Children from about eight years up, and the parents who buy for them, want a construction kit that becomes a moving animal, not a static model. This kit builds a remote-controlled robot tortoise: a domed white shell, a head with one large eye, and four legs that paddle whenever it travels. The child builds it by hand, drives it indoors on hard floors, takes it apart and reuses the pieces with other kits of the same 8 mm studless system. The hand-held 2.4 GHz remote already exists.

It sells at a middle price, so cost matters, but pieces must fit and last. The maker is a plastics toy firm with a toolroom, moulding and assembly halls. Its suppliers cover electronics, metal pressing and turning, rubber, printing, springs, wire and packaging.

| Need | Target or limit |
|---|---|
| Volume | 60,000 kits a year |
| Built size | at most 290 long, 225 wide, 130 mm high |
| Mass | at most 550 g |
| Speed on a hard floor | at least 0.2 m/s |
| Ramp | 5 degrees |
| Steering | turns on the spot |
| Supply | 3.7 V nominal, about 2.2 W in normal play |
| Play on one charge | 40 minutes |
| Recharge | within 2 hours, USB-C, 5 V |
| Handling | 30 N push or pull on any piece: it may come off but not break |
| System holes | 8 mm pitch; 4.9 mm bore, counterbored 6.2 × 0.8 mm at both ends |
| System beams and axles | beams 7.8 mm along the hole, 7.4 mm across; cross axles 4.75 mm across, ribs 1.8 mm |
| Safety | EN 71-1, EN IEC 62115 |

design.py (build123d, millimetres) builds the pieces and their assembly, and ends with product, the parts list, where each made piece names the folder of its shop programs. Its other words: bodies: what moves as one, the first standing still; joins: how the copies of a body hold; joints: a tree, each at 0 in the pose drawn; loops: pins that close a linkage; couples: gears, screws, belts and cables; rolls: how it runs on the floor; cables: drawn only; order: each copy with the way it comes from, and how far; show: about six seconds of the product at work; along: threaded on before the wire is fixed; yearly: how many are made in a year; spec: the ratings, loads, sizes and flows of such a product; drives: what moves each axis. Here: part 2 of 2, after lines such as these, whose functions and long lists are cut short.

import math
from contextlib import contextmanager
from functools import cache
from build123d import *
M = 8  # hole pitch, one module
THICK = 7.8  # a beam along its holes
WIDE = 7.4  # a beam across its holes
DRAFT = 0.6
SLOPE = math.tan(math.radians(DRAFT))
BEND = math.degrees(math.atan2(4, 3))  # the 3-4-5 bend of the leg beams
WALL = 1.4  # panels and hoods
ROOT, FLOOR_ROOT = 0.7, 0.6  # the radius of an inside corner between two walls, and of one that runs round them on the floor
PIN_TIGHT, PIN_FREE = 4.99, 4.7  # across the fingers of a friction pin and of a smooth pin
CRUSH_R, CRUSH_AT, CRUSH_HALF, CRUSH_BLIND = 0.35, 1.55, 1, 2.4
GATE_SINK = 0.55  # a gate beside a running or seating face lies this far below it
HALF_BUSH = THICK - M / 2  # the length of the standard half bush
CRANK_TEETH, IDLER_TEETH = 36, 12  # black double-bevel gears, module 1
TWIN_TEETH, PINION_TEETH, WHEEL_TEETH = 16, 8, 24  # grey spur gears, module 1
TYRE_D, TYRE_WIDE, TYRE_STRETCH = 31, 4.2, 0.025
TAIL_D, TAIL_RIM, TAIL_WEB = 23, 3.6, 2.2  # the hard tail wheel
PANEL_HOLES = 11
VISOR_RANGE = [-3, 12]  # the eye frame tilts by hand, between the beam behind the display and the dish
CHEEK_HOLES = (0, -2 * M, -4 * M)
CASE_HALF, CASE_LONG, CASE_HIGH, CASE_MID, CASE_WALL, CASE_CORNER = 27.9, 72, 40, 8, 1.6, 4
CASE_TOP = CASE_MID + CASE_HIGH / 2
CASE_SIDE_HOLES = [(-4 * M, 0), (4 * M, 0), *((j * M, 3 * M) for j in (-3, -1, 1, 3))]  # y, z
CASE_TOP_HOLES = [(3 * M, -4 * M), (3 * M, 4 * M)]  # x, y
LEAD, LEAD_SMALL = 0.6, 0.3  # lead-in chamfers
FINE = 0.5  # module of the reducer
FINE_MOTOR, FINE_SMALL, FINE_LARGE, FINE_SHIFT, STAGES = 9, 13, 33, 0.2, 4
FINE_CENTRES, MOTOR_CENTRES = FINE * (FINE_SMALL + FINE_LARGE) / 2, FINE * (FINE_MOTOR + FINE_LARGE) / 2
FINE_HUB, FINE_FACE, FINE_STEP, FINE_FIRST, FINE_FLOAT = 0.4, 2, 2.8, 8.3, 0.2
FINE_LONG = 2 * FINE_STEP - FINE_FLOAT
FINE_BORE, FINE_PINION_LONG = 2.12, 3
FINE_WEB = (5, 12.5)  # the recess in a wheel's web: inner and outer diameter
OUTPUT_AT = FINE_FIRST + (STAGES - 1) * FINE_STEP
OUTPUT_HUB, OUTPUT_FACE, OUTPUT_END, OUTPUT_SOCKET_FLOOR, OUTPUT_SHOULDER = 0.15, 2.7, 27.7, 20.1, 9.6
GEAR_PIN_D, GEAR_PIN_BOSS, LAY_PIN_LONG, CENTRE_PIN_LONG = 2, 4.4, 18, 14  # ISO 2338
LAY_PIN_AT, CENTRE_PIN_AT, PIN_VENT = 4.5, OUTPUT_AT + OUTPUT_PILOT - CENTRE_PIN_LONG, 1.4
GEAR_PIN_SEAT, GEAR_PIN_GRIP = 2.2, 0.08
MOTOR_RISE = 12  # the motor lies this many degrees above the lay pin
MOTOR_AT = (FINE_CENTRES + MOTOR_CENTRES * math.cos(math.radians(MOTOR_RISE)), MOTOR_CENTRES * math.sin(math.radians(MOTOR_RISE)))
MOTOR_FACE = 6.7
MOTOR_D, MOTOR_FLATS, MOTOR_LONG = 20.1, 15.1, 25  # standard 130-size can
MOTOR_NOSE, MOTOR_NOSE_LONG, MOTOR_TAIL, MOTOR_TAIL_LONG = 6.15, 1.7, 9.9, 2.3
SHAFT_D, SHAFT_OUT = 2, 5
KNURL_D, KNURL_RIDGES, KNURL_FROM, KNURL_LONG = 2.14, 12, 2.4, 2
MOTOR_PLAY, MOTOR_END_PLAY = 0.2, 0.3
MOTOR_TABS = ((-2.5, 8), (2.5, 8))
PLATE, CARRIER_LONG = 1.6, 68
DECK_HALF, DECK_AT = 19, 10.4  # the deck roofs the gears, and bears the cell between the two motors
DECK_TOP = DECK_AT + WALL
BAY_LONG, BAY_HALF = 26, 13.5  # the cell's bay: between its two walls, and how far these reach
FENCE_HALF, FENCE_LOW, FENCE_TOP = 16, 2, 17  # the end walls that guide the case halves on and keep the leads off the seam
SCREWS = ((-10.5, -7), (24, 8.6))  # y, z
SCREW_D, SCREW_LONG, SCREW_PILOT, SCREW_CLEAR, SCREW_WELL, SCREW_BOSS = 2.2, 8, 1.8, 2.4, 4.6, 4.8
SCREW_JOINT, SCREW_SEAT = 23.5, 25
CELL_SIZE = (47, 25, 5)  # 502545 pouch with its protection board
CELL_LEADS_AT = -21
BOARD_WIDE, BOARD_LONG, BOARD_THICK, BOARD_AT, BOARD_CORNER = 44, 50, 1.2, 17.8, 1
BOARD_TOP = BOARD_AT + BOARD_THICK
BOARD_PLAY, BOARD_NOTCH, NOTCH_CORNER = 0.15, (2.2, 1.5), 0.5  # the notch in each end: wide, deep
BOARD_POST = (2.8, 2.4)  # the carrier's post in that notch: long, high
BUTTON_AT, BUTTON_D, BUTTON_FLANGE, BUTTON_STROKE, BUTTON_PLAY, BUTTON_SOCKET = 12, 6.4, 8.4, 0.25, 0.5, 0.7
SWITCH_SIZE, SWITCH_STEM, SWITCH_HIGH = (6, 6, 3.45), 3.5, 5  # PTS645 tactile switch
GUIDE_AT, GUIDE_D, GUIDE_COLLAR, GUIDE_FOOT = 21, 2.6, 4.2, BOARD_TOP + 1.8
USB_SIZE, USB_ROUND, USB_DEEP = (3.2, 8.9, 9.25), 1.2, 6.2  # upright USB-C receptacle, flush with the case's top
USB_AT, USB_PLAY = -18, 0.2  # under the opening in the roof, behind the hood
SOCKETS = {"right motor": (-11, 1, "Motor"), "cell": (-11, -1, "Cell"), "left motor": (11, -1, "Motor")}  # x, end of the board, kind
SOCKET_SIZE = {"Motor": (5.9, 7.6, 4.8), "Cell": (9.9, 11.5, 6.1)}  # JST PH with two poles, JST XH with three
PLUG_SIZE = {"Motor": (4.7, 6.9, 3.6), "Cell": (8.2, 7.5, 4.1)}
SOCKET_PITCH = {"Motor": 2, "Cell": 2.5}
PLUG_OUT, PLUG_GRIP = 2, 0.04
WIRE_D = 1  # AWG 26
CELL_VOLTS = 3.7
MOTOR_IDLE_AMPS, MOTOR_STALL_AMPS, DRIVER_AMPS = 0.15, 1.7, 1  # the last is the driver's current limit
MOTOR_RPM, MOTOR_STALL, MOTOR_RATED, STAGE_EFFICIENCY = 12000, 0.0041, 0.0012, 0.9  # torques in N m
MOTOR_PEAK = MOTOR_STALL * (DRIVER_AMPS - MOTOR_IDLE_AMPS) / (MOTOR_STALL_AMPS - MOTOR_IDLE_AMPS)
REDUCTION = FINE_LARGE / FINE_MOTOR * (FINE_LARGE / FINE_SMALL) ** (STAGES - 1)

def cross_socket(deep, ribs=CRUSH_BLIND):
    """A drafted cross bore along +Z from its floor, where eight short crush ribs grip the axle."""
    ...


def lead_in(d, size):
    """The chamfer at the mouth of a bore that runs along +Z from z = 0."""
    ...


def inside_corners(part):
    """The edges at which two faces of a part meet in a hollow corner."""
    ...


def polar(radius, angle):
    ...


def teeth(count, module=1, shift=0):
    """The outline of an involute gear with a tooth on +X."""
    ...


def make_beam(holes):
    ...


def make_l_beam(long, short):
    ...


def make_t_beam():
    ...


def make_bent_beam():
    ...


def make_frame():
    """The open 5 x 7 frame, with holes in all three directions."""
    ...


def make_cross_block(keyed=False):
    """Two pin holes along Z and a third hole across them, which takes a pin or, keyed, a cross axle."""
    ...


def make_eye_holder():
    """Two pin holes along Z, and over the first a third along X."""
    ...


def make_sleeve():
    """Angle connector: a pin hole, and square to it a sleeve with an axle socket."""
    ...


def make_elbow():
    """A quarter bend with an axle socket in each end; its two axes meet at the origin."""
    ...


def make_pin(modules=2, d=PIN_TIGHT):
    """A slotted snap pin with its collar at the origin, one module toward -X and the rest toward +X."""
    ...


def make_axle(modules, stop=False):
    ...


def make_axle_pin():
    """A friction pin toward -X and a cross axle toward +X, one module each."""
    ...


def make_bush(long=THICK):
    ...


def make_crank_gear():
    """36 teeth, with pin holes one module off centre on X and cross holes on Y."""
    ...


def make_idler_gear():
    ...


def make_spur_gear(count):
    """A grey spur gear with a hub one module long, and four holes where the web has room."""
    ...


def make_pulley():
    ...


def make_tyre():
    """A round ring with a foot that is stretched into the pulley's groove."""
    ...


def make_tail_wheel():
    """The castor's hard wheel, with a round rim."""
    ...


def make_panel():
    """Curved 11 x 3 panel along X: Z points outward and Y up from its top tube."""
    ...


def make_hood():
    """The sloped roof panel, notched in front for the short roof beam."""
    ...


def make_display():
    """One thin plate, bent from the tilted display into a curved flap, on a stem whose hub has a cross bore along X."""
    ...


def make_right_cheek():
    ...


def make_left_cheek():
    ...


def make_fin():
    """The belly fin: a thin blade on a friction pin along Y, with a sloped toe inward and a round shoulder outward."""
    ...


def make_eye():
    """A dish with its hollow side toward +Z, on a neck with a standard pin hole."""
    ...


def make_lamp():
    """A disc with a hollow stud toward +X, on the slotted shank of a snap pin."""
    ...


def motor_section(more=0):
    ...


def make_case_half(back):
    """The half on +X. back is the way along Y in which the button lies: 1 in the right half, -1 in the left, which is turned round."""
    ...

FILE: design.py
def carrier_cores():
    """The rooms of the carrier's right half that open toward -X: the motor's cup with its lead-in, the screw bosses and the lay pin's boss."""
    with BuildPart() as cores:
        for more, deep, taper in ((0, MOTOR_FACE + PLATE / 2, DRAFT), (LEAD_SMALL, LEAD_SMALL + 0.1, 45)):
            with BuildSketch(Plane.YZ.offset(-PLATE / 2)):
                with Locations(MOTOR_AT):
                    add(motor_section(MOTOR_PLAY + more))
            extrude(amount=deep, taper=taper)
        fillet(cores.edges().group_by(Axis.X)[-1], FLOOR_ROOT)
        with BuildSketch(Plane.YZ.offset(-PLATE / 2)):
            with Locations(*SCREWS):
                Circle(SCREW_BOSS / 2 - 1.1)
        extrude(amount=SCREW_JOINT - SCREW_LONG - 0.5, taper=DRAFT)
        with BuildSketch(Plane.YZ.offset(-PLATE / 2)):
            with Locations((FINE_CENTRES, 0)):
                Circle(SCREW_BOSS / 2 - 1.4)
        extrude(amount=LAY_PIN_AT - 0.5, taper=DRAFT)
    return cores.part


def carrier_wall():
    """The right half of the middle wall. The board lies on it, so that it bears the push on socket and button; two posts stand in the board's notches."""
    low, end, bay = CASE_MID - CASE_HIGH / 2 + CASE_WALL + 0.1, CARRIER_LONG / 2, BAY_LONG / 2 + WALL / 2
    post, top = BOARD_LONG / 2 - BOARD_NOTCH[1] + BOARD_PLAY, BOARD_AT + BOARD_POST[1]
    half = [(end, low), (end, BOARD_AT), (post + BOARD_POST[0], BOARD_AT), (post + BOARD_POST[0], top), (post + LEAD, top), (post, top - LEAD),
            (post, BOARD_AT), (bay, BOARD_AT), (bay, DECK_AT + WALL / 2)]
    with BuildPart() as wall:
        with BuildSketch(Plane.YZ) as side:
            Polygon(*[(-y, z) for y, z in half[::-1]], *half, align=None)
            fillet(side.vertices().group_by(Axis.Y)[0], CASE_CORNER - CASE_WALL)
        extrude(amount=PLATE / 2)
    return wall.part


def carrier_fence():
    with BuildPart() as fence:
        with BuildSketch(Plane.YZ.offset(PLATE / 2)):
            with Locations((CARRIER_LONG / 2, FENCE_LOW)):
                Rectangle(WALL, FENCE_TOP - FENCE_LOW, align=(Align.MAX, Align.MIN))
        extrude(amount=FENCE_HALF - PLATE / 2, taper=DRAFT)
        chamfer(fence.edges().group_by(Axis.X)[-1].sort_by(Axis.Y)[-1], LEAD)
    return fence.part


def carrier_corners(half):
    """The carrier's inside corners under the board, but for the one between the motor's cup and the bay's wall, which has no room for a radius."""
    return inside_corners(half).filter_by(lambda edge: edge.center().Z < BOARD_AT - 0.1 and abs(edge.center().Y - BAY_LONG / 2 - WALL) > 0.1)


def make_carrier():
    """The chassis of the module: it holds the motors, gears, cell and board before the case goes on. Its left half is the right one turned round."""
    face, lay = FINE_FIRST - FINE_FLOAT, (FINE_CENTRES, 0)
    seats = ((lay, LAY_PIN_AT, face), ((0, 0), CENTRE_PIN_AT, face + FINE_STEP))
    with BuildPart() as half:
        add(carrier_wall())
        # the deck covers this side's gears and leaves the other motor's can in free air; the bay's walls screen the cell and bear the board
        with BuildSketch(Plane.YZ):
            with Locations((-BAY_LONG / 2 - WALL, DECK_AT)):
                Rectangle((BAY_LONG + CARRIER_LONG + WALL) / 2, WALL, align=Align.MIN)
        extrude(amount=DECK_HALF, taper=DRAFT)
        with BuildSketch(Plane.YZ):
            with Locations((0, DECK_AT + WALL / 2)):
                with GridLocations(BAY_LONG + WALL, 0, 2, 1):
                    Rectangle(WALL, BOARD_AT - DECK_AT - WALL / 2, align=(Align.CENTER, Align.MIN))
        extrude(amount=BAY_HALF, taper=DRAFT)
        add(carrier_fence())
        add(mirror(carrier_fence(), Plane.XZ, mode=Mode.PRIVATE))
        with BuildSketch(Plane.YZ):
            with Locations(MOTOR_AT):
                add(motor_section(WALL))
                Rectangle(MOTOR_FLATS + 2 * WALL, DECK_AT + WALL / 2 - MOTOR_AT[1], align=(Align.CENTER, Align.MIN))
        extrude(amount=face, taper=DRAFT)
        for spots, d, tip in (([lay], GEAR_PIN_BOSS + 0.4, face), ([(0, 0)], GEAR_PIN_BOSS + 0.2, face + FINE_STEP), (SCREWS, SCREW_BOSS + 0.4, SCREW_JOINT)):
            with BuildSketch(Plane.YZ):
                with Locations(*spots):
                    Circle(d / 2)
            extrude(amount=tip, taper=DRAFT)
        fillet(carrier_corners(half.part).filter_by(lambda edge: edge.bounding_box().size.X > M / 2), ROOT)
        fillet(carrier_corners(half.part).filter_by(lambda edge: abs(edge.bounding_box().center().X - PLATE / 2) < 0.05), FLOOR_ROOT)
        for spots, d, start, end, lead in (*(([spot], GEAR_PIN_SEAT, mouth, floor, LEAD_SMALL) for spot, floor, mouth in seats),
                                           ([(0, 0)], PIN_VENT, CENTRE_PIN_AT, 0, 0), ([MOTOR_AT], MOTOR_NOSE + 0.14, face, MOTOR_FACE - 1, 0),
                                           (SCREWS, SCREW_PILOT, SCREW_JOINT, SCREW_JOINT - SCREW_LONG, LEAD_SMALL)):
            with BuildSketch(Plane.YZ.offset(start)):
                with Locations(*spots):
                    Circle(d / 2)
            extrude(amount=end - start, taper=DRAFT, mode=Mode.SUBTRACT)
            if lead:
                with Locations(*[Plane(origin=(start, *spot), z_dir=(-1, 0, 0)) for spot in spots]):
                    add(lead_in(d, lead), mode=Mode.SUBTRACT)
        # six crush ribs along each gear pin's seat
        for spot, floor, mouth in seats:
            with BuildSketch(Plane.YZ.offset(floor)):
                with Locations(spot):
                    with PolarLocations((GEAR_PIN_D - GEAR_PIN_GRIP) / 2 + CRUSH_R, 6):
                        Circle(CRUSH_R)
            extrude(amount=mouth - floor - LEAD)
    with BuildPart() as part:
        with PolarLocations(0, 2):
            add(half.part)
        with PolarLocations(0, 2):
            add(carrier_cores(), mode=Mode.SUBTRACT)
    return part.part


def make_motor_pinion():
    """It is smaller than the motor's nose, and so passes the cup's hole on its shaft."""
    bore = SHAFT_D - 0.05
    with BuildPart() as part:
        with BuildSketch():
            add(teeth(FINE_MOTOR, FINE, FINE_SHIFT))
            Circle(bore / 2, mode=Mode.SUBTRACT)
        extrude(amount=FINE_PINION_LONG)
        add(lead_in(bore, LEAD_SMALL), mode=Mode.SUBTRACT)
    return part.part


def web_recess(face):
    """The ring that is sunk in the web of a reducer wheel, whose face lies at that height; the gate is on its floor."""
    with BuildPart() as recess:
        with BuildSketch(Plane.XY.offset(face)):
            Circle(FINE_WEB[1] / 2)
            Circle(FINE_WEB[0] / 2, mode=Mode.SUBTRACT)
        extrude(amount=GATE_SINK, taper=15)
    return recess.part


def make_compound_gear():
    with BuildPart() as part:
        with BuildSketch():
            Circle(GEAR_PIN_BOSS / 2)
        extrude(amount=FINE_HUB)
        with BuildSketch(Plane.XY.offset(FINE_HUB)):
            add(teeth(FINE_LARGE, FINE, -FINE_SHIFT))
        extrude(amount=FINE_FACE)
        with BuildSketch(Plane.XY.offset(FINE_HUB + FINE_FACE)):
            add(teeth(FINE_SMALL, FINE, FINE_SHIFT))
        extrude(amount=FINE_LONG - FINE_HUB - FINE_FACE)
        add(web_recess(FINE_HUB), mode=Mode.SUBTRACT)
        Hole(FINE_BORE / 2)
        add(lead_in(FINE_BORE, LEAD_SMALL), mode=Mode.SUBTRACT)
    return part.part


def make_output_gear():
    """The last wheel of the reducer runs on the centre pin and in the case; its journal has the socket for a standard cross axle."""
    long, wheel_top, journal = OUTPUT_END - OUTPUT_AT, OUTPUT_HUB + OUTPUT_FACE, WIDE / 2
    with BuildPart() as part:
        with BuildSketch(Plane.XY.offset(OUTPUT_HUB)):
            add(teeth(FINE_LARGE, FINE, -FINE_SHIFT))
        extrude(amount=OUTPUT_FACE)
        with BuildSketch(Plane.XZ):
            Polygon((0, 0), (GEAR_PIN_BOSS / 2, 0), (GEAR_PIN_BOSS / 2, OUTPUT_HUB), (OUTPUT_SHOULDER / 2, wheel_top),
                    (OUTPUT_SHOULDER / 2, wheel_top + FINE_HUB), (journal + long * SLOPE / 1.4, wheel_top + FINE_HUB),
                    (journal, long - LEAD), (journal - LEAD, long), (0, long), align=None)
        revolve(axis=Axis.Z)
        add(web_recess(OUTPUT_HUB), mode=Mode.SUBTRACT)
        with Locations((0, 0, OUTPUT_SOCKET_FLOOR - OUTPUT_AT)):
            add(cross_socket(M), mode=Mode.SUBTRACT)
        with BuildSketch():
            Circle(FINE_BORE / 2)
        extrude(amount=OUTPUT_SOCKET_FLOOR - OUTPUT_AT, mode=Mode.SUBTRACT)
        add(lead_in(FINE_BORE, LEAD_SMALL), mode=Mode.SUBTRACT)
    return part.part


BUTTON_FOOT = BOARD_TOP + SWITCH_HIGH - BUTTON_SOCKET


def make_button():
    """A loose cap on the switch's actuator; its rim stays 0.6 above the switch when pressed, and its flange keeps it captive."""
    under, top = CASE_TOP - CASE_WALL - BUTTON_PLAY - BUTTON_FOOT, CASE_TOP + 1 - BUTTON_FOOT
    stem = SWITCH_STEM / 2 + 0.15
    with BuildPart() as part:
        with BuildSketch(Plane.XZ):
            Polygon((stem + LEAD_SMALL, 0), (BUTTON_D / 2 - 0.2, 0), (BUTTON_D / 2 - 0.1, under - 1), (BUTTON_FLANGE / 2, under - 1), (BUTTON_FLANGE / 2, under),
                    (BUTTON_D / 2, under), (BUTTON_D / 2 - 0.05, top - 0.4), (BUTTON_D / 2 - 0.45, top), (0, top), (0, top - WALL),
                    (stem - 0.8, top - WALL), (stem - 0.7, BUTTON_SOCKET), (stem, BUTTON_SOCKET), (stem, LEAD_SMALL), align=None)
        revolve(axis=Axis.Z)
    return part.part


def make_light_guide():
    """A clear rod over the status lamp, with a collar on each side of the case's top."""
    top, under = CASE_TOP - GUIDE_FOOT + 0.1, CASE_TOP - CASE_WALL - GUIDE_FOOT - 0.12
    with BuildPart() as part:
        with BuildSketch():
            Polygon((0, 0), (top + 1, 0), (top + 1, GUIDE_COLLAR / 2), (top, GUIDE_COLLAR / 2), (top, GUIDE_D / 2), (under, GUIDE_D / 2),
                    (under, GUIDE_COLLAR / 2), (under - 1, GUIDE_COLLAR / 2), (under - 1, GUIDE_D / 2), (0, GUIDE_D / 2), align=None)
        revolve(axis=Axis.X)
    return part.part


def make_board():
    with BuildPart() as part:
        with BuildSketch():
            RectangleRounded(BOARD_WIDE, BOARD_LONG, BOARD_CORNER)
            with GridLocations(0, BOARD_LONG, 1, 2):
                RectangleRounded(BOARD_NOTCH[0], 2 * BOARD_NOTCH[1], NOTCH_CORNER, mode=Mode.SUBTRACT)
        extrude(amount=BOARD_THICK)
    return part.part


# ---------------------------------------------------------------- bought parts
def make_motor():
    """The can with its magnets, end cap and solder tabs; the shaft points along +Z from its face."""
    with BuildPart() as part:
        with BuildSketch():
            add(motor_section())
        extrude(amount=-MOTOR_LONG)
        chamfer(part.edges().group_by(Axis.Z)[-1], LEAD)
        Cylinder(MOTOR_NOSE / 2, MOTOR_NOSE_LONG, align=(Align.CENTER, Align.CENTER, Align.MIN))
        with Locations((0, 0, -MOTOR_LONG)):
            Cylinder(MOTOR_TAIL / 2, MOTOR_TAIL_LONG, align=(Align.CENTER, Align.CENTER, Align.MAX))
        levels = part.edges().group_by(Axis.Z)
        chamfer(levels[0] + levels[-1], LEAD_SMALL)
        with BuildSketch(Plane.XY.offset(-MOTOR_LONG)):
            with Locations(*MOTOR_TABS):
                Rectangle(1.6, 0.4)
        extrude(amount=-MOTOR_TAIL_LONG)
        with Locations((0, 0, -MOTOR_LONG / 2)):
            Cylinder(MOTOR_FLATS / 2 - 0.7, MOTOR_LONG - 3, mode=Mode.SUBTRACT)
        Hole(SHAFT_D / 2 + 0.02)
    return part.part


def make_rotor():
    with BuildPart() as part:
        with BuildSketch(Plane.XY.offset(SHAFT_OUT)):
            Circle(SHAFT_D / 2)
        extrude(amount=0.5 - SHAFT_OUT - MOTOR_LONG - MOTOR_TAIL_LONG)
        chamfer(part.edges().group_by(Axis.Z)[-1], LEAD_SMALL)
        with Locations((0, 0, -MOTOR_LONG / 2)):
            Cylinder(MOTOR_FLATS / 2 - 1.1, MOTOR_LONG / 2)
            Cylinder(SHAFT_D, MOTOR_LONG - 3.2)
        with BuildSketch(Plane.XY.offset(KNURL_FROM)):
            Polygon(*[polar(SHAFT_D / 2 - 0.05 if n % 2 else KNURL_D / 2, 180 * n / KNURL_RIDGES) for n in range(2 * KNURL_RIDGES)], align=None)
        extrude(amount=KNURL_LONG)
    return part.part


def make_gear_pin(long):
    with BuildPart() as part:
        Cylinder(GEAR_PIN_D / 2, long, align=(Align.CENTER, Align.CENTER, Align.MIN))
        chamfer(part.edges().filter_by(GeomType.CIRCLE), 0.2)
    return part.part


def make_screw():
    """Pan-head tapping screw 2.2 x 8."""
    with BuildPart() as part:
        with BuildSketch(Plane.XZ):
            Polygon((0, -SCREW_LONG), (0.2, -SCREW_LONG), (SCREW_D / 2, 1.8 - SCREW_LONG), (SCREW_D / 2, 0), (2.1, 0), (2.1, 1.1), (1.4, 1.8), (0, 1.8), align=None)
        revolve(axis=Axis.Z)
        with BuildSketch(Plane.XY.offset(1.8)):
            Rectangle(2.2, 0.5)
            Rectangle(0.5, 2.2)
        extrude(amount=-1, mode=Mode.SUBTRACT)
    return part.part


def make_cell():
    with BuildPart() as part:
        Box(*CELL_SIZE, align=(Align.CENTER, Align.CENTER, Align.MIN))
        fillet(part.edges().filter_by(Axis.X), 1.5)
    return part.part


def make_switch():
    with BuildPart() as part:
        Box(*SWITCH_SIZE, align=(Align.CENTER, Align.CENTER, Align.MIN))
        with BuildSketch(Plane.XY.offset(SWITCH_SIZE[2])):
            Circle(SWITCH_STEM / 2 + 0.05)
        extrude(amount=-1.5 - BUTTON_STROKE, mode=Mode.SUBTRACT)
    return part.part


def make_switch_stem():
    with BuildPart() as part:
        with BuildSketch(Plane.XY.offset(SWITCH_HIGH)):
            Circle(SWITCH_STEM / 2)
        extrude(amount=SWITCH_SIZE[2] - 1.5 - SWITCH_HIGH)
    return part.part


def make_usb_socket():
    """It stands on the board with its mouth up."""
    thick, wide, high = USB_SIZE
    with BuildPart() as part:
        with BuildSketch():
            RectangleRounded(thick, wide, USB_ROUND)
        extrude(amount=high)
        with BuildSketch(Plane.XY.offset(high)):
            RectangleRounded(thick - 0.6, wide - 0.6, 1)
            Rectangle(0.7, 6.7, mode=Mode.SUBTRACT)
        extrude(amount=-USB_DEEP, mode=Mode.SUBTRACT)
    return part.part


def plug_section(kind, play=0):
    (wide, _, high), middle = PLUG_SIZE[kind], SOCKET_SIZE[kind][2] / 2
    with BuildSketch() as section:
        with Locations((0, middle)):
            Rectangle(wide + play, high + play)
            Rectangle(1 + play, middle, align=(Align.CENTER, Align.MIN))
    return section.sketch


def make_socket(kind):
    """Its keyed mouth is at y = 0 and faces -Y."""
    with BuildPart() as part:
        Box(*SOCKET_SIZE[kind], align=(Align.CENTER, Align.MIN, Align.MIN))
        with BuildSketch(Plane.XZ):
            add(plug_section(kind, -PLUG_GRIP))
        extrude(amount=PLUG_OUT - PLUG_SIZE[kind][1], mode=Mode.SUBTRACT)
    return part.part


def make_plug(kind):
    with BuildPart() as part:
        with BuildSketch(Plane.XZ.offset(PLUG_OUT)):
            add(plug_section(kind))
        extrude(amount=-PLUG_SIZE[kind][1])
    return part.part


# ================================================================ the kit's list of pieces
WHITE, GREY, DARK, GOLD = "#e4e4e4 plastic", "#8e9092 plastic", "#4c4e51 plastic", "#b07a2c plastic"
BLACK, BLUE, RED, LIGHT = "#232323 plastic", "#2468b8 plastic", "#8c1a20 plastic", "#b4b6b8 plastic"
ABS, POM, PA, PA_GLASS, PC = "ABS", "acetal (POM)", "PA6", "PA6-GF30", "PC"

MADE = {  # name: folder, material, finish, function, its sizes
    **{f"Beam {holes} {colour}": (f"beam_{holes}", ABS, finish, make_beam, holes) for holes, colour, finish in (
        (2, "grey", GREY), (2, "dark", DARK), (3, "grey", GREY), (3, "dark", DARK), (3, "white", WHITE), (5, "grey", GREY), (7, "grey", GREY), (7, "dark", DARK),
        (9, "grey", GREY), (9, "dark", DARK), (13, "dark", DARK), (15, "grey", GREY), (15, "gold", GOLD))},
    "L beam 3x5 white": ("l_beam_3x5", ABS, WHITE, make_l_beam, 5, 3),
    "L beam 3x5 grey": ("l_beam_3x5", ABS, GREY, make_l_beam, 5, 3),
    "L beam 2x4": ("l_beam_2x4", ABS, WHITE, make_l_beam, 4, 2),
    "T beam grey": ("t_beam", ABS, GREY, make_t_beam),
    "T beam dark": ("t_beam", ABS, DARK, make_t_beam),
    "Bent leg beam": ("bent_beam", ABS, WHITE, make_bent_beam),
    "Frame white": ("frame", ABS, WHITE, make_frame),
    "Frame dark": ("frame", ABS, DARK, make_frame),
    "Cross block": ("cross_block", ABS, LIGHT, make_cross_block),
    "Axle block": ("axle_block", ABS, WHITE, make_cross_block, True),
    "Belly fin": ("belly_fin", PA, WHITE, make_fin),
    "Eye holder": ("eye_holder", ABS, DARK, make_eye_holder),
    "Shell panel": ("shell_panel", ABS, WHITE, make_panel),
    "Roof hood": ("roof_hood", ABS, WHITE, make_hood),
    "Right cheek": ("right_cheek", ABS, WHITE, make_right_cheek),
    "Left cheek": ("left_cheek", ABS, WHITE, make_left_cheek),
    "Display": ("display", ABS, WHITE, make_display),
    "Elbow": ("elbow", ABS, WHITE, make_elbow),
    "Sleeve": ("sleeve", ABS, WHITE, make_sleeve),
    "Eye dish": ("eye_dish", PC, RED, make_eye),
    "Lamp stud": ("lamp_stud", PC, RED, make_lamp),
    "Pin": ("pin", POM, BLACK, make_pin),
    "Pin blue": ("pin", POM, BLUE, make_pin),
    "Pin red": ("pin", POM, RED, make_pin),
    "Long pin": ("long_pin", POM, BLUE, make_pin, 3),
    "Long pin black": ("long_pin", POM, BLACK, make_pin, 3),
    "Crank pin": ("crank_pin", POM, LIGHT, make_pin, 2, PIN_FREE),
    "Axle pin": ("axle_pin", POM, BLUE, make_axle_pin),
    **{f"Axle {modules}": (f"axle_{modules}", PA_GLASS if modules == 5 else POM, LIGHT, make_axle, modules) for modules in (2, 3, 4, 5, 7)},
    "Axle 7 grey": ("axle_7", POM, GREY, make_axle, 7),
    "Stop axle": ("stop_axle", POM, DARK, make_axle, 3, True),
    "Bush": ("bush", ABS, GREY, make_bush),
    "Half bush": ("half_bush", ABS, GREY, make_bush, HALF_BUSH),
    "Gear 36": ("gear_36", POM, BLACK, make_crank_gear),
    "Gear 12": ("gear_12", PA, BLACK, make_idler_gear),
    "Gear 24": ("gear_24", POM, LIGHT, make_spur_gear, WHEEL_TEETH),
    "Gear 16": ("gear_16", POM, GREY, make_spur_gear, TWIN_TEETH),
    "Gear 8": ("gear_8", PA, LIGHT, make_spur_gear, PINION_TEETH),
    "Pulley wheel": ("pulley", ABS, DARK, make_pulley),
    "Tyre": ("tyre", "TPE", "black rubber", make_tyre),
    "Tail wheel": ("tail_wheel", POM, BLACK, make_tail_wheel),
    "Right case": ("right_case", ABS, DARK, make_case_half, 1),
    "Left case": ("left_case", ABS, DARK, make_case_half, -1),
    "Motor carrier": ("carrier", ABS, LIGHT, make_carrier),
    "Motor pinion": ("motor_pinion", PA, WHITE, make_motor_pinion),
    "Compound gear": ("compound_gear", POM, WHITE, make_compound_gear),
    "Output gear": ("output_gear", POM, WHITE, make_output_gear),
    "Power button": ("button", ABS, LIGHT, make_button),
    "Light guide": ("light_guide", PC, "clear", make_light_guide),
    "Control board": ("board", "FR4", "green plastic", make_board),
}
MOTOR = f"130 brushed DC motor {CELL_VOLTS} V {MOTOR_RPM} rpm {MOTOR_STALL_AMPS} A stall, with short knurled shaft and 100 nF suppressor"
CELL = "lithium polymer cell 502545 3.7 V 500 mAh 10C with protection board against overcharge, deep discharge and short circuit, and 10k NTC thermistor"
SWITCH = "tactile push switch PTS645 6 x 6 x 5"
BOUGHT = {  # name: function, what is ordered, its sizes
    "Motor": (make_motor, {"bought": MOTOR, "material": "steel", "finish": "zinc steel", "grams": 12}),
    "Motor rotor": (make_rotor, {"bought": MOTOR, "material": "steel", "finish": "copper", "grams": 5}),
    "Lay pin": (make_gear_pin, {"bought": f"ISO2338 {GEAR_PIN_D}x{LAY_PIN_LONG}"}, LAY_PIN_LONG),
    "Centre pin": (make_gear_pin, {"bought": f"ISO2338 {GEAR_PIN_D}x{CENTRE_PIN_LONG}"}, CENTRE_PIN_LONG),
    "Case screw": (make_screw, {"bought": f"TAPPING {SCREW_D}x{SCREW_LONG}"}),
    "Cell": (make_cell, {"bought": CELL, "finish": "aluminium", "grams": 11}),
    "Power switch": (make_switch, {"bought": SWITCH, "finish": "black plastic", "grams": 0.2}),
    "Power switch stem": (make_switch_stem, {"bought": SWITCH, "finish": "black plastic", "grams": 0.05}),
    "Charging socket": (make_usb_socket, {"bought": "upright USB-C receptacle 16-pin 5 V 3 A", "material": "stainless steel",
                                          "finish": "stainless steel", "grams": 0.6}),
    "Motor socket": (make_socket, {"bought": "JST PH 2-pin header S2B-PH-K 2 A", "finish": "white plastic", "grams": 0.2}, "Motor"),
    "Motor plug": (make_plug, {"bought": "JST PH 2-pin plug PHR-2 2 A", "finish": "white plastic", "grams": 0.1}, "Motor"),
    "Cell socket": (make_socket, {"bought": "JST XH 3-pin header S3B-XH-A 3 A", "finish": "white plastic", "grams": 0.3}, "Cell"),
    "Cell plug": (make_plug, {"bought": "JST XH 3-pin plug XHP-3 3 A", "finish": "white plastic", "grams": 0.15}, "Cell"),
}


@cache
def shape(function, *sizes):
    return function(*sizes)


def placed(piece):
    """All copies of a piece, each at its place."""
    solid = shape(*MADE[piece][3:]) if piece in MADE else shape(BOUGHT[piece][0], *BOUGHT[piece][2:])
    return [place * solid for place in places[piece]]


# ================================================================ building instructions
# A cell (i, j, k) counts modules across, backward and up; the front wheel axles lie in j = 0, k = 2.
RIGHT, BACK, UP = Vector(1, 0, 0), Vector(0, 1, 0), Vector(0, 0, 1)
LEFT, FRONT, DOWN = -RIGHT, -BACK, -UP
SIDES = {"right": 1, "left": -1}
WHEEL_K, COUNTER_K, TRAIN_K, DECK_K = 2, 4, 6, 12
GEAR_PITCH = 3  # modules between neighbouring black gears
FRONT_CRANK_J, DRIVE_J, REAR_CRANK_J = GEAR_PITCH, 3 * GEAR_PITCH, 5 * GEAR_PITCH
HANGER_I, FLANK_I, TRAIN_I, BAR_I = 5, 8, 9, 10
SWIVEL_J, TRAIL = 19, 2  # the tail castor: its swivel, and the modules by which its wheel trails

places, bodies, owner, grips = {}, {"chassis": []}, {}, []
joins, joints, couples, loops, drives, wheels, cables, order = [], [], [], [], [], [], [], []
open_steps = [order]


def grid(cell):
    return Vector(cell) * M + UP * (TYRE_D / 2 - WHEEL_K * M)


def key(cell):
    return tuple(round(v, 1) + 0 for v in cell)


def xyz(vector):
    return [round(v, 4) for v in vector]


def copy(piece, place, body="chassis", holes=()):
    """Enters one copy, and the cells in which it has pin holes; returns its name."""
    places.setdefault(piece, []).append(Location(place))
    name = f"{piece}-{len(places[piece])}"
    bodies.setdefault(body, []).append(name)
    owner.update({key(cell): name for cell in holes})
    return name


def put(way, *names, travel=3 * M):
    """One step of the instructions."""
    steps = open_steps[-1]
    steps.append({"put": list(names), **({"from": xyz(way), "travel": travel} if steps else {})})
    return names[0]


@contextmanager
def group(name, way, travel=6 * M):
    """Steps that are built aside and then put on as one."""
    open_steps.append([])
    yield
    steps = open_steps.pop()
    open_steps[-1].append({"group": name, "steps": steps})
    open_steps[-1].append({"put": ["@" + name], "from": xyz(way), "travel": travel})


def row(cell, along, count):
    return [Vector(cell) + along * n for n in range(count)]


def straight(holes, colour, cell, along, bore=RIGHT, body="chassis"):
    return copy(f"Beam {holes} {colour}", Plane(grid(cell), along, bore), body, row(cell, along, holes))


def angled(piece, cell, long, short, body="chassis"):
    holes = MADE[piece][4:]
    return copy(piece, Plane(grid(cell), long, long.cross(short)), body, row(cell, long, holes[0]) + row(cell, short, holes[1]))


def tee(colour, cell, bar, stem):
    return copy(f"T beam {colour}", Plane(grid(cell), bar, bar.cross(stem)), holes=row(Vector(cell) - bar, bar, 3) + row(cell, stem, 3))


def frame(piece, cell, long, normal):
    short = normal.cross(long)
    rim = [Vector(cell) + long * a + short * b for a in range(-3, 4) for b in range(-2, 3) if abs(a) == 3 or abs(b) == 2]
    return copy(piece, Plane(grid(cell), long, normal), holes=rim)


def cross_block(piece, cell, along, bore=RIGHT, body="chassis"):
    return copy(piece, Plane(grid(cell), along, bore), body, row(cell, along, 3))


def panel(cell, s):
    top, rail = Vector(cell), Vector(cell) + (s, 0, -2)
    return copy("Shell panel", Plane(grid(cell), BACK * s, RIGHT * s), holes=row(top + FRONT * 5, BACK, PANEL_HOLES) + row(rail + FRONT * 5, BACK, PANEL_HOLES))


def pins(piece, way, *cells, body="chassis", holes=2, free=None):
    """Pushes pins into the holes in cells; they stand out toward way, where the next pieces snap on. The module numbered free stays bare."""
    names = []
    for cell in cells:
        across = BACK if abs(way.Z) else UP
        names.append(copy(piece, Plane(grid(Vector(cell) + way / 2), way, across), body))
        grips.append((names[-1], {n: hole for n, hole in enumerate(row(cell, way, 3 if piece.startswith("Long") else holes)) if n != free}))
    put(way, *names, travel=2 * M)


def spoke(angle):
    return Vector(0, *polar(1, angle))


def axle(piece, cell, angle, body):
    return copy(piece, Plane(grid(cell), RIGHT * math.copysign(1, cell[0]), spoke(angle)), body)


def keyed(piece, cell, angle, body, shaft, way, turned=False):
    """Pushes a gear, wheel or bush on its axle, with its gate toward the bearing or, turned, away from it."""
    plane = Plane(grid(cell), RIGHT, spoke(angle)) if piece.startswith("Bush") else Plane(grid(cell), spoke(angle), way if turned else -way)
    name = copy(piece, plane, body)
    joins.append([name, shaft, "press"])
    return put(way, name, travel=2.5 * M)


def meshing(angle, count, toward, other):
    """The angle of a gear of other teeth that lies in the direction toward from one of count teeth."""
    return toward + 180 - (180 - (toward - angle) * count) / other


def hinge(body, at, on="chassis", axis=RIGHT):
    joints.append({"name": body, "type": "hinge", "on": on, "moves": body, "at": xyz(at), "axis": xyz(axis)})


def couple(follower, driver):
    """Each is (joint, gear, teeth)."""
    couples.append({"follows": follower[0], "drive": driver[0], "ratio": -driver[2] / follower[2], "between": [follower[1], driver[1]]})


# ---------------------------------------------------------------- at the factory: the power module
MODULE = Pos(grid((0, DRIVE_J, TRAIN_K)))
outputs, motors = {}, {}


def half_frame(s):
    return MODULE * Rot(0, 0, 90 - 90 * s)


def inside(piece, s, x, spot, angle=0, body="chassis"):
    """A copy in one half of the module, with its Z pointing outward."""
    return copy(piece, half_frame(s) * Location(Plane((x, *spot), spoke(angle), RIGHT)), body)


def build_reducer(side, s, carrier):
    out, lay, centre = RIGHT * s, (FINE_CENTRES, 0), (0, 0)
    rotor_body = f"{side} motor"
    angles = [0]
    for toward, count in ((0, FINE_SMALL), (180, FINE_SMALL), (0, FINE_SMALL), (MOTOR_RISE, FINE_MOTOR)):
        angles.insert(0, meshing(angles[0], FINE_LARGE, toward, count))
    motors[side] = inside("Motor", s, MOTOR_FACE, MOTOR_AT), inside("Motor rotor", s, MOTOR_FACE, MOTOR_AT, 0, rotor_body)
    # The pinion is pressed on in a fixture that backs the shaft's tail, until the flat ram meets the shaft's end.
    with group(f"{side} motor with pinion", -out, 4 * M):
        put(UP, *motors[side])  # its two leads are already soldered on
        pinion = put(out, inside("Motor pinion", s, MOTOR_FACE + SHAFT_OUT - FINE_PINION_LONG, MOTOR_AT, angles[0], rotor_body))
    gear_pins = inside("Lay pin", s, LAY_PIN_AT, lay), inside("Centre pin", s, CENTRE_PIN_AT, centre)
    put(out, *gear_pins)
    joins.extend([[pinion, motors[side][1], "press"], *([pin, carrier, "press"] for pin in gear_pins)])
    hinge(rotor_body, (half_frame(s) * Pos(MOTOR_FACE, *MOTOR_AT)).position)
    before = (rotor_body, pinion, FINE_MOTOR)
    for stage, spot in enumerate((lay, centre, lay, centre)):
        last, x = stage == STAGES - 1, FINE_FIRST + stage * FINE_STEP
        body = f"{side} drive" if last else f"{side} reducer {stage + 1}"
        gear = put(out, inside("Output gear" if last else "Compound gear", s, x, spot, angles[stage + 1], body))
        hinge(body, (half_frame(s) * Pos(x + FINE_STEP, *spot)).position)
        couple(before, (body, gear, FINE_LARGE))
        before = (body, gear, FINE_SMALL)
    outputs[side] = gear
    gain = REDUCTION * STAGE_EFFICIENCY ** STAGES
    drives.append({"joint": body, "by": list(motors[side]), "rated": round(MOTOR_RATED * gain, 3), "peak": round(MOTOR_PEAK * gain, 3),
                   "speed": round(MOTOR_RPM * 6 / REDUCTION), "brake": False})  # the speed is that without load


def close_case(piece, s):
    cells = [(3 * s, DRIVE_J + y / M, TRAIN_K + z / M) for y, z in (*CASE_SIDE_HOLES, *((y, 3 * M) for _, y in CASE_TOP_HOLES))]
    put(RIGHT * s, copy(piece, half_frame(s), holes=cells), travel=5 * M)
    put(RIGHT * s, *[inside("Case screw", s, SCREW_SEAT, spot) for spot in SCREWS])


def wire(finish, *points):
    """A lead through (place, direction) pairs in the module's own frame."""
    cables.append({"d": WIRE_D, "finish": finish, "through": [["chassis", xyz(MODULE.position + Vector(p)), xyz(way)] for p, way in points]})

def build_module():
    """Everything is fitted to the carrier and plugged in while it is open on all sides; the case halves go on last."""
    carrier = put(UP, copy("Motor carrier", MODULE))
    for side, s in SIDES.items():
        build_reducer(side, s, carrier)
    cell = put(UP, copy("Cell", MODULE * Pos(0, 0, DECK_TOP)))
    joins.append([cell, carrier, "glue"])  # a strip of foam tape that peels off
    on_board = MODULE * Pos(0, 0, BOARD_TOP)
    mouths = [(on_board * Pos(x, end * BOARD_LONG / 2) * Rot(0, 0, 90 + 90 * end), end, kind) for x, end, kind in SOCKETS.values()]
    with group("board", UP):
        board = put(UP, copy("Control board", MODULE * Pos(0, 0, BOARD_AT)))
        sockets = [copy(f"{kind} socket", mouth) for mouth, _, kind in mouths]
        usb = copy("Charging socket", on_board * Pos(0, USB_AT))
        put(UP, *sockets, usb)
        switch, stem = copy("Power switch", on_board * Pos(0, BUTTON_AT)), copy("Power switch stem", on_board * Pos(0, BUTTON_AT), "power button")
        put(UP, switch, stem)
    plugs = [put(BACK * end, copy(f"{kind} plug", mouth), travel=M) for mouth, end, kind in mouths]
    button = put(UP, copy("Power button", MODULE * Pos(0, BUTTON_AT, BUTTON_FOOT), "power button"))
    joins.extend([[part, board, "solder"] for part in (*sockets, usb, switch)])
    joins.append([button, stem, "rests"])
    joins.extend([plug, socket, "press"] for plug, socket in zip(plugs, sockets))  # they hold by their contacts and a detent
    joints.append({"name": "power button", "type": "slide", "on": "chassis", "moves": "power button", "at": xyz((on_board * Pos(0, BUTTON_AT)).position),
                   "axis": xyz(DOWN), "range": [0, BUTTON_STROKE], "holds_by": [stem, switch]})
    close_case("Right case", 1)
    guide = copy("Light guide", MODULE * Location(Plane((0, GUIDE_AT, GUIDE_FOOT), UP, BACK)))
    order.append({"put": [guide], "path": [xyz(LEFT * M / 2), xyz(UP * 2 * M)]})
    close_case("Left case", -1)


def build_wiring():
    """Each lead lies in a slack loop under the board, away from the gears, and turns up inside the carrier's fence into its plug."""
    tab_x, tab_z = MOTOR_LONG + MOTOR_TAIL_LONG / 2 - MOTOR_FACE, MOTOR_AT[1] + MOTOR_TABS[0][1]
    back = BOARD_LONG / 2 + PLUG_OUT

    def turn_up(lead, pole, low):
        x, end, kind = SOCKETS[lead]
        x, high = x + pole * SOCKET_PITCH[kind], BOARD_TOP + SOCKET_SIZE[kind][2] / 2
        return ((x, end * (back + 1), low), BACK * end), ((x, end * (back + 4.5), (low + high) / 2), UP), ((x, end * back, high), FRONT * end)

    for pole, finish in ((-1, "red plastic"), (0, "black plastic"), (1, "yellow plastic")):
        wire(finish, ((CELL_LEADS_AT + pole * 1.2, -CELL_SIZE[1] / 2, DECK_TOP + 2.5), FRONT),
             ((CELL_LEADS_AT + 1 + pole * 1.4, -19.5, DECK_TOP + 2.5), FRONT), *turn_up("cell", pole, DECK_TOP + 2.5))
    for side, s in SIDES.items():
        for pole, finish in ((-1, "red plastic"), (1, "black plastic")):
            tab, low = MOTOR_AT[0] + pole * MOTOR_TABS[1][0], DECK_TOP + 3
            wire(finish, ((-s * tab_x, s * tab, tab_z), UP), ((-s * (tab_x - 4), s * (MOTOR_AT[0] + pole - 0.5), low), RIGHT * s),
                 *turn_up(f"{side} motor", -s * pole / 2, low))


# ---------------------------------------------------------------- by the builder
def build_belly():
    """A grey bar between two white blocks, each of which carries a fin and hangs on a blue pin."""
    k = COUNTER_K
    bar = put(UP, copy("Axle 7 grey", Plane(grid((0, 1, k)), RIGHT, UP)))
    for side, s in SIDES.items():
        out = RIGHT * s
        with group(f"{side} belly block", out):
            joins.append([put(UP, cross_block("Axle block", (3 * s, 3, k), FRONT, UP)), bar, "press"])
            fin = put(DOWN, copy("Belly fin", Plane(grid((3 * s, 2, k - 0.5)), out, out.cross(UP))), travel=2 * M)
            grips.append((fin, {0: (3 * s, 2, k)}))
            pins("Long pin", UP, (3 * s, 3, k), free=1)
            put(UP, cross_block("Cross block", (3 * s, 1, TRAIN_K), BACK))
        pins("Long pin", out, (3 * s, 1, TRAIN_K), (3 * s, 2, TRAIN_K))


def build_chassis():
    """Rails on both sides of the module, tied by a frame at each end."""
    k = TRAIN_K
    for s in SIDES.values():
        pins("Long pin", RIGHT * s, (3 * s, 5, k), (3 * s, 13, k), (3 * s, 10, k + 3))
        pins("Pin", RIGHT * s, *[(3 * s, j, k + 3) for j in (6, 8, 12)])
    put(RIGHT, straight(15, "grey", (4, 4, k), BACK))
    with group("rear frame", LEFT, 10 * M):
        put(UP, frame("Frame dark", (0, 16, k), RIGHT, UP))
        for s in SIDES.values():
            pins("Long pin", RIGHT * s, (3 * s, 15, k), (3 * s, 17, k))
    put(RIGHT, straight(15, "grey", (5, 1, k), BACK))
    with group("front frame", LEFT, 10 * M):
        put(UP, frame("Frame dark", (0, 0, k + 2), RIGHT, FRONT))
        for s in SIDES.values():
            pins("Long pin", RIGHT * s, (3 * s, 0, k + 1), (3 * s, 0, k + 3))
            put(RIGHT * s, angled("L beam 3x5 white", (4 * s, 0, k), UP, BACK))
            pins("Pin blue", RIGHT * s, (4 * s, 0, k + 4))
            if s > 0:
                with group("belly", LEFT):
                    build_belly()
    put(LEFT, straight(15, "grey", (-4, 4, k), BACK))
    put(LEFT, straight(15, "grey", (-5, 1, k), BACK))


def train_angle(j):
    return 0 if j % 2 else meshing(0, CRANK_TEETH, 0, IDLER_TEETH)


def build_wheel_drive(name, s):
    """Shaft, countershaft and wheel of one front corner, in its hanger; returns the body and the axle that take the black gear."""
    out = RIGHT * s
    shaft, counter, wheel = f"{name} shaft", f"{name} countershaft", f"{name} wheel"
    first = train_angle(0)
    second = meshing(first, TWIN_TEETH, 270, TWIN_TEETH)
    third = meshing(second, PINION_TEETH, 270, WHEEL_TEETH)
    top, middle, bottom = [(k, angle, body, put(out, axle(f"Axle {modules}", (i * s, 0, k), angle, body), travel=7 * M))
                           for modules, i, k, angle, body in ((5, 7, TRAIN_K, first, shaft), (4, 4.5, COUNTER_K, second, counter), (5, 5, WHEEL_K, third, wheel))]

    def on(line, piece, i, turned=False):
        k, angle, body, rod = line
        return keyed(piece, (i * s, 0, k), angle, body, rod, out if i > HANGER_I else -out, turned)

    upper, lower = on(top, "Gear 16", 6), on(middle, "Gear 16", 6)
    on(bottom, "Bush", 6)
    pinion, large = on(middle, "Gear 8", 4), on(bottom, "Gear 24", 4)
    on(top, "Bush", 7)
    on(middle, "Bush", 3)
    bare_i, shod_i = 6.75, 7.25
    on(bottom, "Pulley wheel", bare_i)
    rim = on(bottom, "Pulley wheel", shod_i, turned=True)
    tyre = put(out, copy("Tyre", Plane(grid((shod_i * s, 0, WHEEL_K)), BACK, RIGHT), wheel), travel=2 * M)
    joins.append([tyre, rim, "snap"])  # stretched over the rim into the groove
    wheels.append([wheel, tyre])
    for k, _, body, _ in (top, middle, bottom):
        hinge(body, grid((HANGER_I * s, 0, k)))
    couple((counter, lower, TWIN_TEETH), (shaft, upper, TWIN_TEETH))
    couple((wheel, large, WHEEL_TEETH), (counter, pinion, PINION_TEETH))
    return shaft, top[-1]


def build_castor():
    """The tail wheel trails in a fork, whose upright axle turns in two T beams, one under the rear frame and one on it."""
    fork, wheel, bar_j = "tail castor", "tail wheel", SWIVEL_J - 1
    hub = (0, SWIVEL_J + TRAIL, WHEEL_K - (TYRE_D - TAIL_D) / 2 / M)
    crown_k = hub[2] + 2
    with group("castor with its lower bearing", DOWN):
        put(UP, tee("grey", (0, bar_j, TRAIN_K - 1), RIGHT, BACK))
        pins("Long pin", UP, *[(i, bar_j, TRAIN_K - 1) for i in (-1, 1)])
        with group(fork, DOWN):
            put(UP, angled("L beam 3x5 grey", (1, hub[1], crown_k), FRONT, DOWN, fork))
            pins("Long pin", LEFT, *row((1, bar_j, crown_k), FRONT, 2), body=fork)
            crown = put(LEFT, cross_block("Axle block", (0, bar_j - 1, crown_k), BACK, body=fork))
            with group(wheel, LEFT):
                wheels.append([wheel, keyed("Tail wheel", hub, 0, wheel, put(UP, axle("Axle 3", hub, 0, wheel)), RIGHT)])
            put(LEFT, angled("L beam 3x5 grey", (-1, hub[1], crown_k), FRONT, DOWN, fork))
            swivel = put(UP, copy("Axle 5", Plane(grid((0, SWIVEL_J, crown_k + 2)), UP, BACK), fork))
            # A half bush bears the tail's weight, and keeps the fork clear of the lower T beam as it swings
            spacer = put(UP, copy("Half bush", Plane(grid((0, SWIVEL_J, crown_k + 0.75)), UP, BACK), fork), travel=5 * M)
        collar = put(UP, copy("Bush", Plane(grid((0, SWIVEL_J, TRAIN_K)), UP, BACK), fork))
    put(UP, tee("grey", (0, bar_j, TRAIN_K + 1), RIGHT, BACK))
    joins.extend([part, swivel, "press"] for part in (crown, spacer, collar))
    hinge(fork, grid((0, SWIVEL_J, TRAIN_K)), axis=UP)
    hinge(wheel, grid(hub), on=fork)


def build_flank(side, s):
    """The wheels, the lower shell panels and the layers that carry the gold flank beam and its gears."""
    out, k = RIGHT * s, TRAIN_K
    shafts, axles = {FRONT_CRANK_J: "front crank", 6: "front idler", 12: "rear idler", REAR_CRANK_J: "rear crank"}, {}

    def bearing_beam(holes, colour, start):
        put(out, straight(holes, colour, (7 * s, start, k), BACK))
        for j in (j for j in shafts if start <= j < start + holes):
            body = f"{side} {shafts[j]}"
            axles[j] = body, put(-out, axle("Stop axle", (FLANK_I * s, j, k), train_angle(j), body), travel=4 * M)

    with group(f"{side} front hanger", out):
        put(out, straight(9, "grey", (HANGER_I * s, 0, WHEEL_K), UP))
        axles[0] = build_wheel_drive(f"{side} front", s)
    pins("Long pin", out, (4 * s, 18, k))
    put(out, straight(3, "grey", (5 * s, 16, k), BACK))
    put(out, straight(9, "dark", (4 * s, 1, k + 3), BACK), straight(13, "dark", (4 * s, 10, k + 3), BACK))
    pins("Pin", out, *[(4 * s, j, k + 3) for j in (4, 15, 21)])
    pins("Long pin", out, (5 * s, 7, k), (5 * s, 10, k))
    put(out, straight(13, "dark", (6 * s, 3, k), BACK), straight(3, "dark", (6 * s, 16, k), BACK))
    pins("Long pin", out, *[(6 * s, j, k) for j in (4, 5, 8, 14, 16, 17)])
    for holes, colour, start in ((3, "dark", 2), (2, "grey", 6), (9, "dark", 9)):
        with group(f"{side} bearing beam {holes}", out):
            bearing_beam(holes, colour, start)
    for j in (7, 18):
        put(out, panel((5 * s, j, k + 3), s))
    pins("Pin", out, *[(6 * s, j, k + 1) for j in (4, 6, 9, 11, 17, 19)])
    put(out, *[tee("grey", (7 * s, j, k + 1), BACK, DOWN) for j in (5, 18)], angled("L beam 2x4", (7 * s, 8, k + 1), BACK, DOWN))
    pins("Pin", out, *[(7 * s, j, k) for j in (2, 11, 18)])
    put(out, straight(15, "gold", (FLANK_I * s, 0, k), BACK), straight(7, "grey", (FLANK_I * s, 15, k), BACK))
    body = f"{side} drive"
    axles[DRIVE_J] = body, put(out, axle("Axle 7", (6 * s, DRIVE_J, k), 0, body), travel=8 * M)
    joins.append([axles[DRIVE_J][1], outputs[side], "press"])
    # the black train: 12, 36, 12, 36, 12 and 36 teeth, driven at the middle large gear
    train = {}
    for j, (body, shaft) in sorted(axles.items()):
        count = CRANK_TEETH if j % 2 else IDLER_TEETH
        train[j] = body, keyed(f"Gear {count}", (TRAIN_I * s, j, k), train_angle(j), body, shaft, out), count
        if j in shafts:
            hinge(body, grid((FLANK_I * s, j, k)))
    for j in sorted(train, key=lambda j: abs(j - DRIVE_J))[1:]:
        couple(train[j], train[j + (GEAR_PITCH if j < DRIVE_J else -GEAR_PITCH)])
    # The crank pins stand straight ahead, so that the leg bar always stays behind the hub of the front gear
    for j in (FRONT_CRANK_J, DRIVE_J, REAR_CRANK_J):
        owner[key((TRAIN_I * s, j - 1, k))] = train[j][1]
        pins("Crank pin", out, (TRAIN_I * s, j - 1, k), body=train[j][0])


def build_legs(side, s):
    """The gold bar that the three cranks carry round, with a leg at each end."""
    out, body = RIGHT * s, f"{side} leg bar"

    def bent(cell, level, slant):
        return copy("Bent leg beam", Plane(grid(cell), level, level.cross(slant).normalized()), body, row(cell, level, 4) + row(cell, slant, 4))

    with group(body, out):
        put(out, straight(15, "gold", (BAR_I * s, 1, TRAIN_K), BACK, body=body))
        for j, ahead in ((0, FRONT), (16, BACK)):
            slant = ahead * math.cos(math.radians(BEND)) + DOWN * math.sin(math.radians(BEND))
            hip = Vector((BAR_I + 1) * s, j, TRAIN_K)
            ankle = hip + out + slant * 3
            pins("Pin", out, hip - out - ahead, body=body)
            pins("Axle pin", out, hip - out - ahead * 3, body=body)
            put(out, bent(hip, -ahead, slant))
            pins("Pin", out, *row(hip + slant, slant, 2), body=body)
            put(out, bent(ankle, ahead, -slant))
            pins("Long pin", -out, *row(ankle + ahead, ahead, 2), body=body)
            for layer in (1, 2):
                put(-out, straight(3, "grey", ankle + ahead - out * layer, ahead, body=body))
    hinge(body, grid((BAR_I * s, DRIVE_J - 1, TRAIN_K)), on=f"{side} drive")
    for crank, j in (("front crank", FRONT_CRANK_J), ("rear crank", REAR_CRANK_J)):
        loops.append({"between": [body, f"{side} {crank}"], "at": xyz(grid((BAR_I * s, j - 1, TRAIN_K))), "axis": xyz(RIGHT)})


def build_roof():
    k = DECK_K
    pins("Long pin", UP, *[(i, j, k - 3) for i in (-3, 3) for j in (5, 13)])
    put(UP, *[straight(7, "dark", (-3, j, k - 2), RIGHT, UP) for j in (5, 13)])
    put(UP, frame("Frame white", (0, 3, k - 1), RIGHT, UP), straight(7, "dark", (-3, 13, k - 1), RIGHT, UP))
    pins("Long pin", UP, *[(i, j, k - 1) for i in (-1, 1) for j in (1, 5)])
    pins("Pin", UP, (-2, 13, k - 1), (2, 13, k - 1))
    put(UP, *[straight(5, "grey", (-2, j, k), RIGHT, UP) for j in (1, 5)], frame("Frame dark", (0, 12, k), FRONT, UP))
    put(UP, straight(3, "white", (-1, 1, k + 1), RIGHT, UP))
    put(UP, copy("Roof hood", Pos(grid((0, 3, k + 1)) + DOWN * THICK / 2), holes=row((-1, 5, k + 1), RIGHT, 3)))
    pins("Pin", BACK, (-1, 15, k), (1, 15, k))
    put(BACK, frame("Frame white", (0, 19, k), BACK, UP))
    for s in SIDES.values():
        out = RIGHT * s
        pins("Pin", out, *[(2 * s, j, k) for j in (10, 17, 21)])
        pins("Long pin", out, (2 * s, 14, k))
        put(out, straight(15, "gold", (3 * s, 1, k), BACK), straight(7, "grey", (3 * s, 16, k), BACK))
        pins("Pin", out, (3 * s, 3, k))
        pins("Pin blue", out, (3 * s, 9, k), (3 * s, 20, k))
        for j in (6, 17):
            put(out, panel((4 * s, j, k), s))
    pins("Pin", BACK, *[(i, 22, k) for i in (-4, -1, 1, 4)], (-5, 22, k - 2), (5, 22, k - 2))
    put(BACK, straight(9, "grey", (-4, 23, k), RIGHT, BACK))
    put(BACK, *[cross_block("Cross block", (i, 23, k), DOWN) for i in (-5, 5)])


def build_head():
    """Two posts and two links, pinned to the front frame, carry the lamp bar and two T beams, and these the face and the cheeks."""
    posts, links = (-3, 3), (-1, 1)
    pins("Pin", FRONT, *[(i, 0, 10) for i in (*posts, *links)], *[(i, 0, 6) for i in posts])
    put(FRONT, *[straight(5, "grey", (i, -1, 6), UP, BACK) for i in posts], *[straight(2, "dark", (i, -1, 9), UP, BACK) for i in links])
    pins("Pin", FRONT, *[(i, -1, 9) for i in (*posts, *links)])
    pins("Pin blue", FRONT, *[(i, -1, 7) for i in posts])
    put(FRONT, straight(15, "gold", (-7, -2, 7), RIGHT, BACK))
    pins("Lamp stud", FRONT, *[(i, -2, 7) for i in (-6, -5, 5, 6)], holes=1)
    put(FRONT, *[tee("dark", (3 * s, -2, 9), UP, LEFT * s) for s in SIDES.values()])
    pins("Long pin black", FRONT, *[(i, -2, k) for i in posts for k in (8, 10)])
    put(FRONT, straight(7, "dark", (-3, -3, 8), RIGHT, BACK))
    with group("brow", FRONT):
        put(UP, straight(3, "dark", (-1, -2, 10), RIGHT, BACK))
        pins("Pin", FRONT, (-1, -2, 10), (1, -2, 10))
        put(FRONT, straight(7, "dark", (-3, -3, 10), RIGHT, BACK))
    pins("Pin blue", FRONT, (-2, -3, 8), (2, -3, 8))
    with group("face", FRONT):
        put(UP, copy("Eye holder", Plane(grid((0, -6, 7)), BACK, RIGHT), holes=[(0, -6, 7), (0, -5, 7), (0, -6, 8)]))
        with group("eye bracket", RIGHT):
            put(UP, angled("L beam 2x4", (1, -4, 7), FRONT, DOWN))
            pins("Long pin", LEFT, (1, -6, 7), (1, -5, 7))
        put(LEFT, angled("L beam 2x4", (-1, -4, 7), FRONT, DOWN))
        for side, s in SIDES.items():
            out, brow = RIGHT * s, grid((2 * s, -7, 10))
            pins("Pin", out, (s, -4, 6), (s, -4, 7), (s, -7, 7))
            pivot = grips[-1][0]
            put(out, cross_block("Cross block", (2 * s, -4, 6), UP))
            with group(f"{side} visor arm", out):
                sleeve = put(UP, copy("Sleeve", Plane(grid((2 * s, -7, 7)), UP, RIGHT), "visor", [(2 * s, -7, 7)]))
                peg = put(UP, copy("Axle 2", Plane(brow + DOWN * (1.5 * M), UP, BACK), "visor"))
                elbow = put(UP, copy("Elbow", Plane(brow, DOWN if s > 0 else RIGHT, BACK), "visor"))
                if s > 0:
                    top_axle = put(LEFT, copy("Axle 3", Plane(grid((0, -7, 10)), RIGHT, UP), "visor"))
                    joins.append([put(LEFT, copy("Display", Pos(grid((0, -7, 10))), "visor")), top_axle, "press"])
            joins.extend([[peg, sleeve, "press"], [peg, elbow, "press"], [top_axle, elbow, "press"]])
        pins("Pin red", FRONT, (0, -6, 8))
        put(FRONT, copy("Eye dish", Plane(grid((0, -7, 8)) + BACK * THICK / 2, RIGHT, FRONT), holes=[(0, -7, 8)]))
    joints.append({"name": "visor", "type": "hinge", "on": "chassis", "moves": "visor", "at": xyz(grid((0, -7, 7))), "axis": xyz(RIGHT),
                   "range": VISOR_RANGE, "holds_by": [pivot, sleeve]})
    for piece, i in (("Left cheek", -3), ("Right cheek", 3)):
        put(FRONT, copy(piece, Pos(grid((i, -4, 10))), holes=[(i, -4, 10 + z / M) for z in CHEEK_HOLES]), travel=6 * M)


build_module()
build_wiring()
build_chassis()
build_castor()
for side, s in SIDES.items():
    build_flank(side, s)
    build_legs(side, s)
build_roof()
build_head()
# A pin's two lips snap behind its outer holes, and let go at a pull of about 25 N; the middle of a long pin and a cross end hold by friction.
# The front and rear crank pins snap into the leg bars and still turn there, as the driving crank pins do.
joins.extend([pin, owner[key(cell)], "press" if n == 1 and pin.startswith(("Long", "Axle")) else "snap"] for pin, cells in grips for n, cell in cells.items())

if __name__ == "__main__":
    assembly = Compound(children=[
        *placed("Beam 2 grey"),  # Beam 2 grey
        *placed("Beam 2 dark"),  # Beam 2 dark
        *placed("Beam 3 grey"),  # Beam 3 grey
        *placed("Beam 3 dark"),  # Beam 3 dark
        *placed("Beam 3 white"),  # Beam 3 white
        *placed("Beam 5 grey"),  # Beam 5 grey
        *placed("Beam 7 grey"),  # Beam 7 grey
        *placed("Beam 7 dark"),  # Beam 7 dark
        *placed("Beam 9 grey"),  # Beam 9 grey
        *placed("Beam 9 dark"),  # Beam 9 dark
        *placed("Beam 13 dark"),  # Beam 13 dark
        *placed("Beam 15 grey"),  # Beam 15 grey
        *placed("Beam 15 gold"),  # Beam 15 gold
        *placed("L beam 3x5 white"),  # L beam 3x5 white
        *placed("L beam 3x5 grey"),  # L beam 3x5 grey
        *placed("L beam 2x4"),  # L beam 2x4
        *placed("T beam grey"),  # T beam grey
        *placed("T beam dark"),  # T beam dark
        *placed("Bent leg beam"),  # Bent leg beam
        *placed("Frame white"),  # Frame white
        *placed("Frame dark"),  # Frame dark
        *placed("Cross block"),  # Cross block
        *placed("Axle block"),  # Axle block
        *placed("Belly fin"),  # Belly fin
        *placed("Eye holder"),  # Eye holder
        *placed("Shell panel"),  # Shell panel
        *placed("Roof hood"),  # Roof hood
        *placed("Right cheek"),  # Right cheek
        *placed("Left cheek"),  # Left cheek
        *placed("Display"),  # Display
        *placed("Elbow"),  # Elbow
        *placed("Sleeve"),  # Sleeve
        *placed("Eye dish"),  # Eye dish
        *placed("Lamp stud"),  # Lamp stud
        *placed("Pin"),  # Pin
        *placed("Pin blue"),  # Pin blue
        *placed("Pin red"),  # Pin red
        *placed("Long pin"),  # Long pin
        *placed("Long pin black"),  # Long pin black
        *placed("Crank pin"),  # Crank pin
        *placed("Axle pin"),  # Axle pin
        *placed("Axle 2"),  # Axle 2
        *placed("Axle 3"),  # Axle 3
        *placed("Axle 4"),  # Axle 4
        *placed("Axle 5"),  # Axle 5
        *placed("Axle 7"),  # Axle 7
        *placed("Axle 7 grey"),  # Axle 7 grey
        *placed("Stop axle"),  # Stop axle
        *placed("Bush"),  # Bush
        *placed("Half bush"),  # Half bush
        *placed("Gear 36"),  # Gear 36
        *placed("Gear 12"),  # Gear 12
        *placed("Gear 24"),  # Gear 24
        *placed("Gear 16"),  # Gear 16
        *placed("Gear 8"),  # Gear 8
        *placed("Pulley wheel"),  # Pulley wheel
        *placed("Tyre"),  # Tyre
        *placed("Tail wheel"),  # Tail wheel
        *placed("Right case"),  # Right case
        *placed("Left case"),  # Left case
        *placed("Motor carrier"),  # Motor carrier
        *placed("Motor pinion"),  # Motor pinion
        *placed("Compound gear"),  # Compound gear
        *placed("Output gear"),  # Output gear
        *placed("Power button"),  # Power button
        *placed("Light guide"),  # Light guide
        *placed("Control board"),  # Control board
        *placed("Motor"),  # Motor
        *placed("Motor rotor"),  # Motor rotor
        *placed("Lay pin"),  # Lay pin
        *placed("Centre pin"),  # Centre pin
        *placed("Case screw"),  # Case screw
        *placed("Cell"),  # Cell
        *placed("Power switch"),  # Power switch
        *placed("Power switch stem"),  # Power switch stem
        *placed("Charging socket"),  # Charging socket
        *placed("Motor socket"),  # Motor socket
        *placed("Motor plug"),  # Motor plug
        *placed("Cell socket"),  # Cell socket
        *placed("Cell plug"),  # Cell plug
    ])

# Supply rails, all inside the power module:
#   VBUS   5 V, 0.35 A   charging socket J1 -> charger U1
#   VBAT   3.7 V, 2 A with both motors blocked   cell with its protection board -> red and black lead -> J2 -> 3 A fuse F1 -> both bridges and regulator U2
#   +3V0   3.0 V, 20 mA   regulator U2 -> radio controller U3 and status lamp D1
# Right motor: buffer U4 -> bridge Q11 to Q14 -> fuse F2 -> J3 -> red and black lead. Left motor: buffer U5 -> bridge Q21 to Q24 -> fuse F3 -> J4 -> red and black lead.
# F2 and F3 are resettable: they hold 0.5 A and trip at 1 A, should U3 fail to limit a blocked motor.
# Each motor runs on about 0.3 A, and on 0.5 A in a turn. U3 reads each bridge's shunt, and shortens its pulses to hold 1 A;
# it switches off a side that stays over 0.75 A for one second, until its stick is released.
# The cell's thermistor -> yellow lead -> J2 -> U1, which stops charging at 45 C, and U3, which stops both motors at 55 C.
# The power button SW1 wakes U3 or puts it to sleep; asleep or without a signal, each bridge shorts its motor and draws no current.
# There are no brakes or encoders.
product = {
    "name": "Brick-built remote-controlled tortoise robot",
    "yearly": 60000,
    "pieces": {**{name: {"folder": made[0], "material": made[1], "finish": made[2]} for name, made in MADE.items()},
               **{name: bought[1] for name, bought in BOUGHT.items()}},
    "bodies": bodies,
    "joins": joins,
    "joints": joints,
    "loops": loops,
    "couples": couples,
    "drives": drives,
    # Each front wheel has its own motor, which is how it steers, and the castor follows; the way is counted at the right front wheel
    "rolls": {"along": [0, -1, 0], "wheels": [wheel for wheel in wheels if wheel[0] != "left front wheel"], "driven_by": "right front wheel"},
    "cables": cables,
    "order": order,
    "show": [{"move": {"visor": VISOR_RANGE[1]}, "seconds": 0.5},
             {"move": {"visor": 0}, "seconds": 0.5},
             {"move": {"power button": BUTTON_STROKE}, "seconds": 0.3},
             {"move": {"power button": 0}, "seconds": 0.3},
             {"move": {"right drive": -720, "left drive": -720}, "seconds": 3, "steady": True},
             {"move": {"right drive": 0, "left drive": 0}, "seconds": 3, "steady": True}],
    "spec": {"grams": 418, "volts": CELL_VOLTS, "watts": 2.2, "run_hours": 0.8},
}
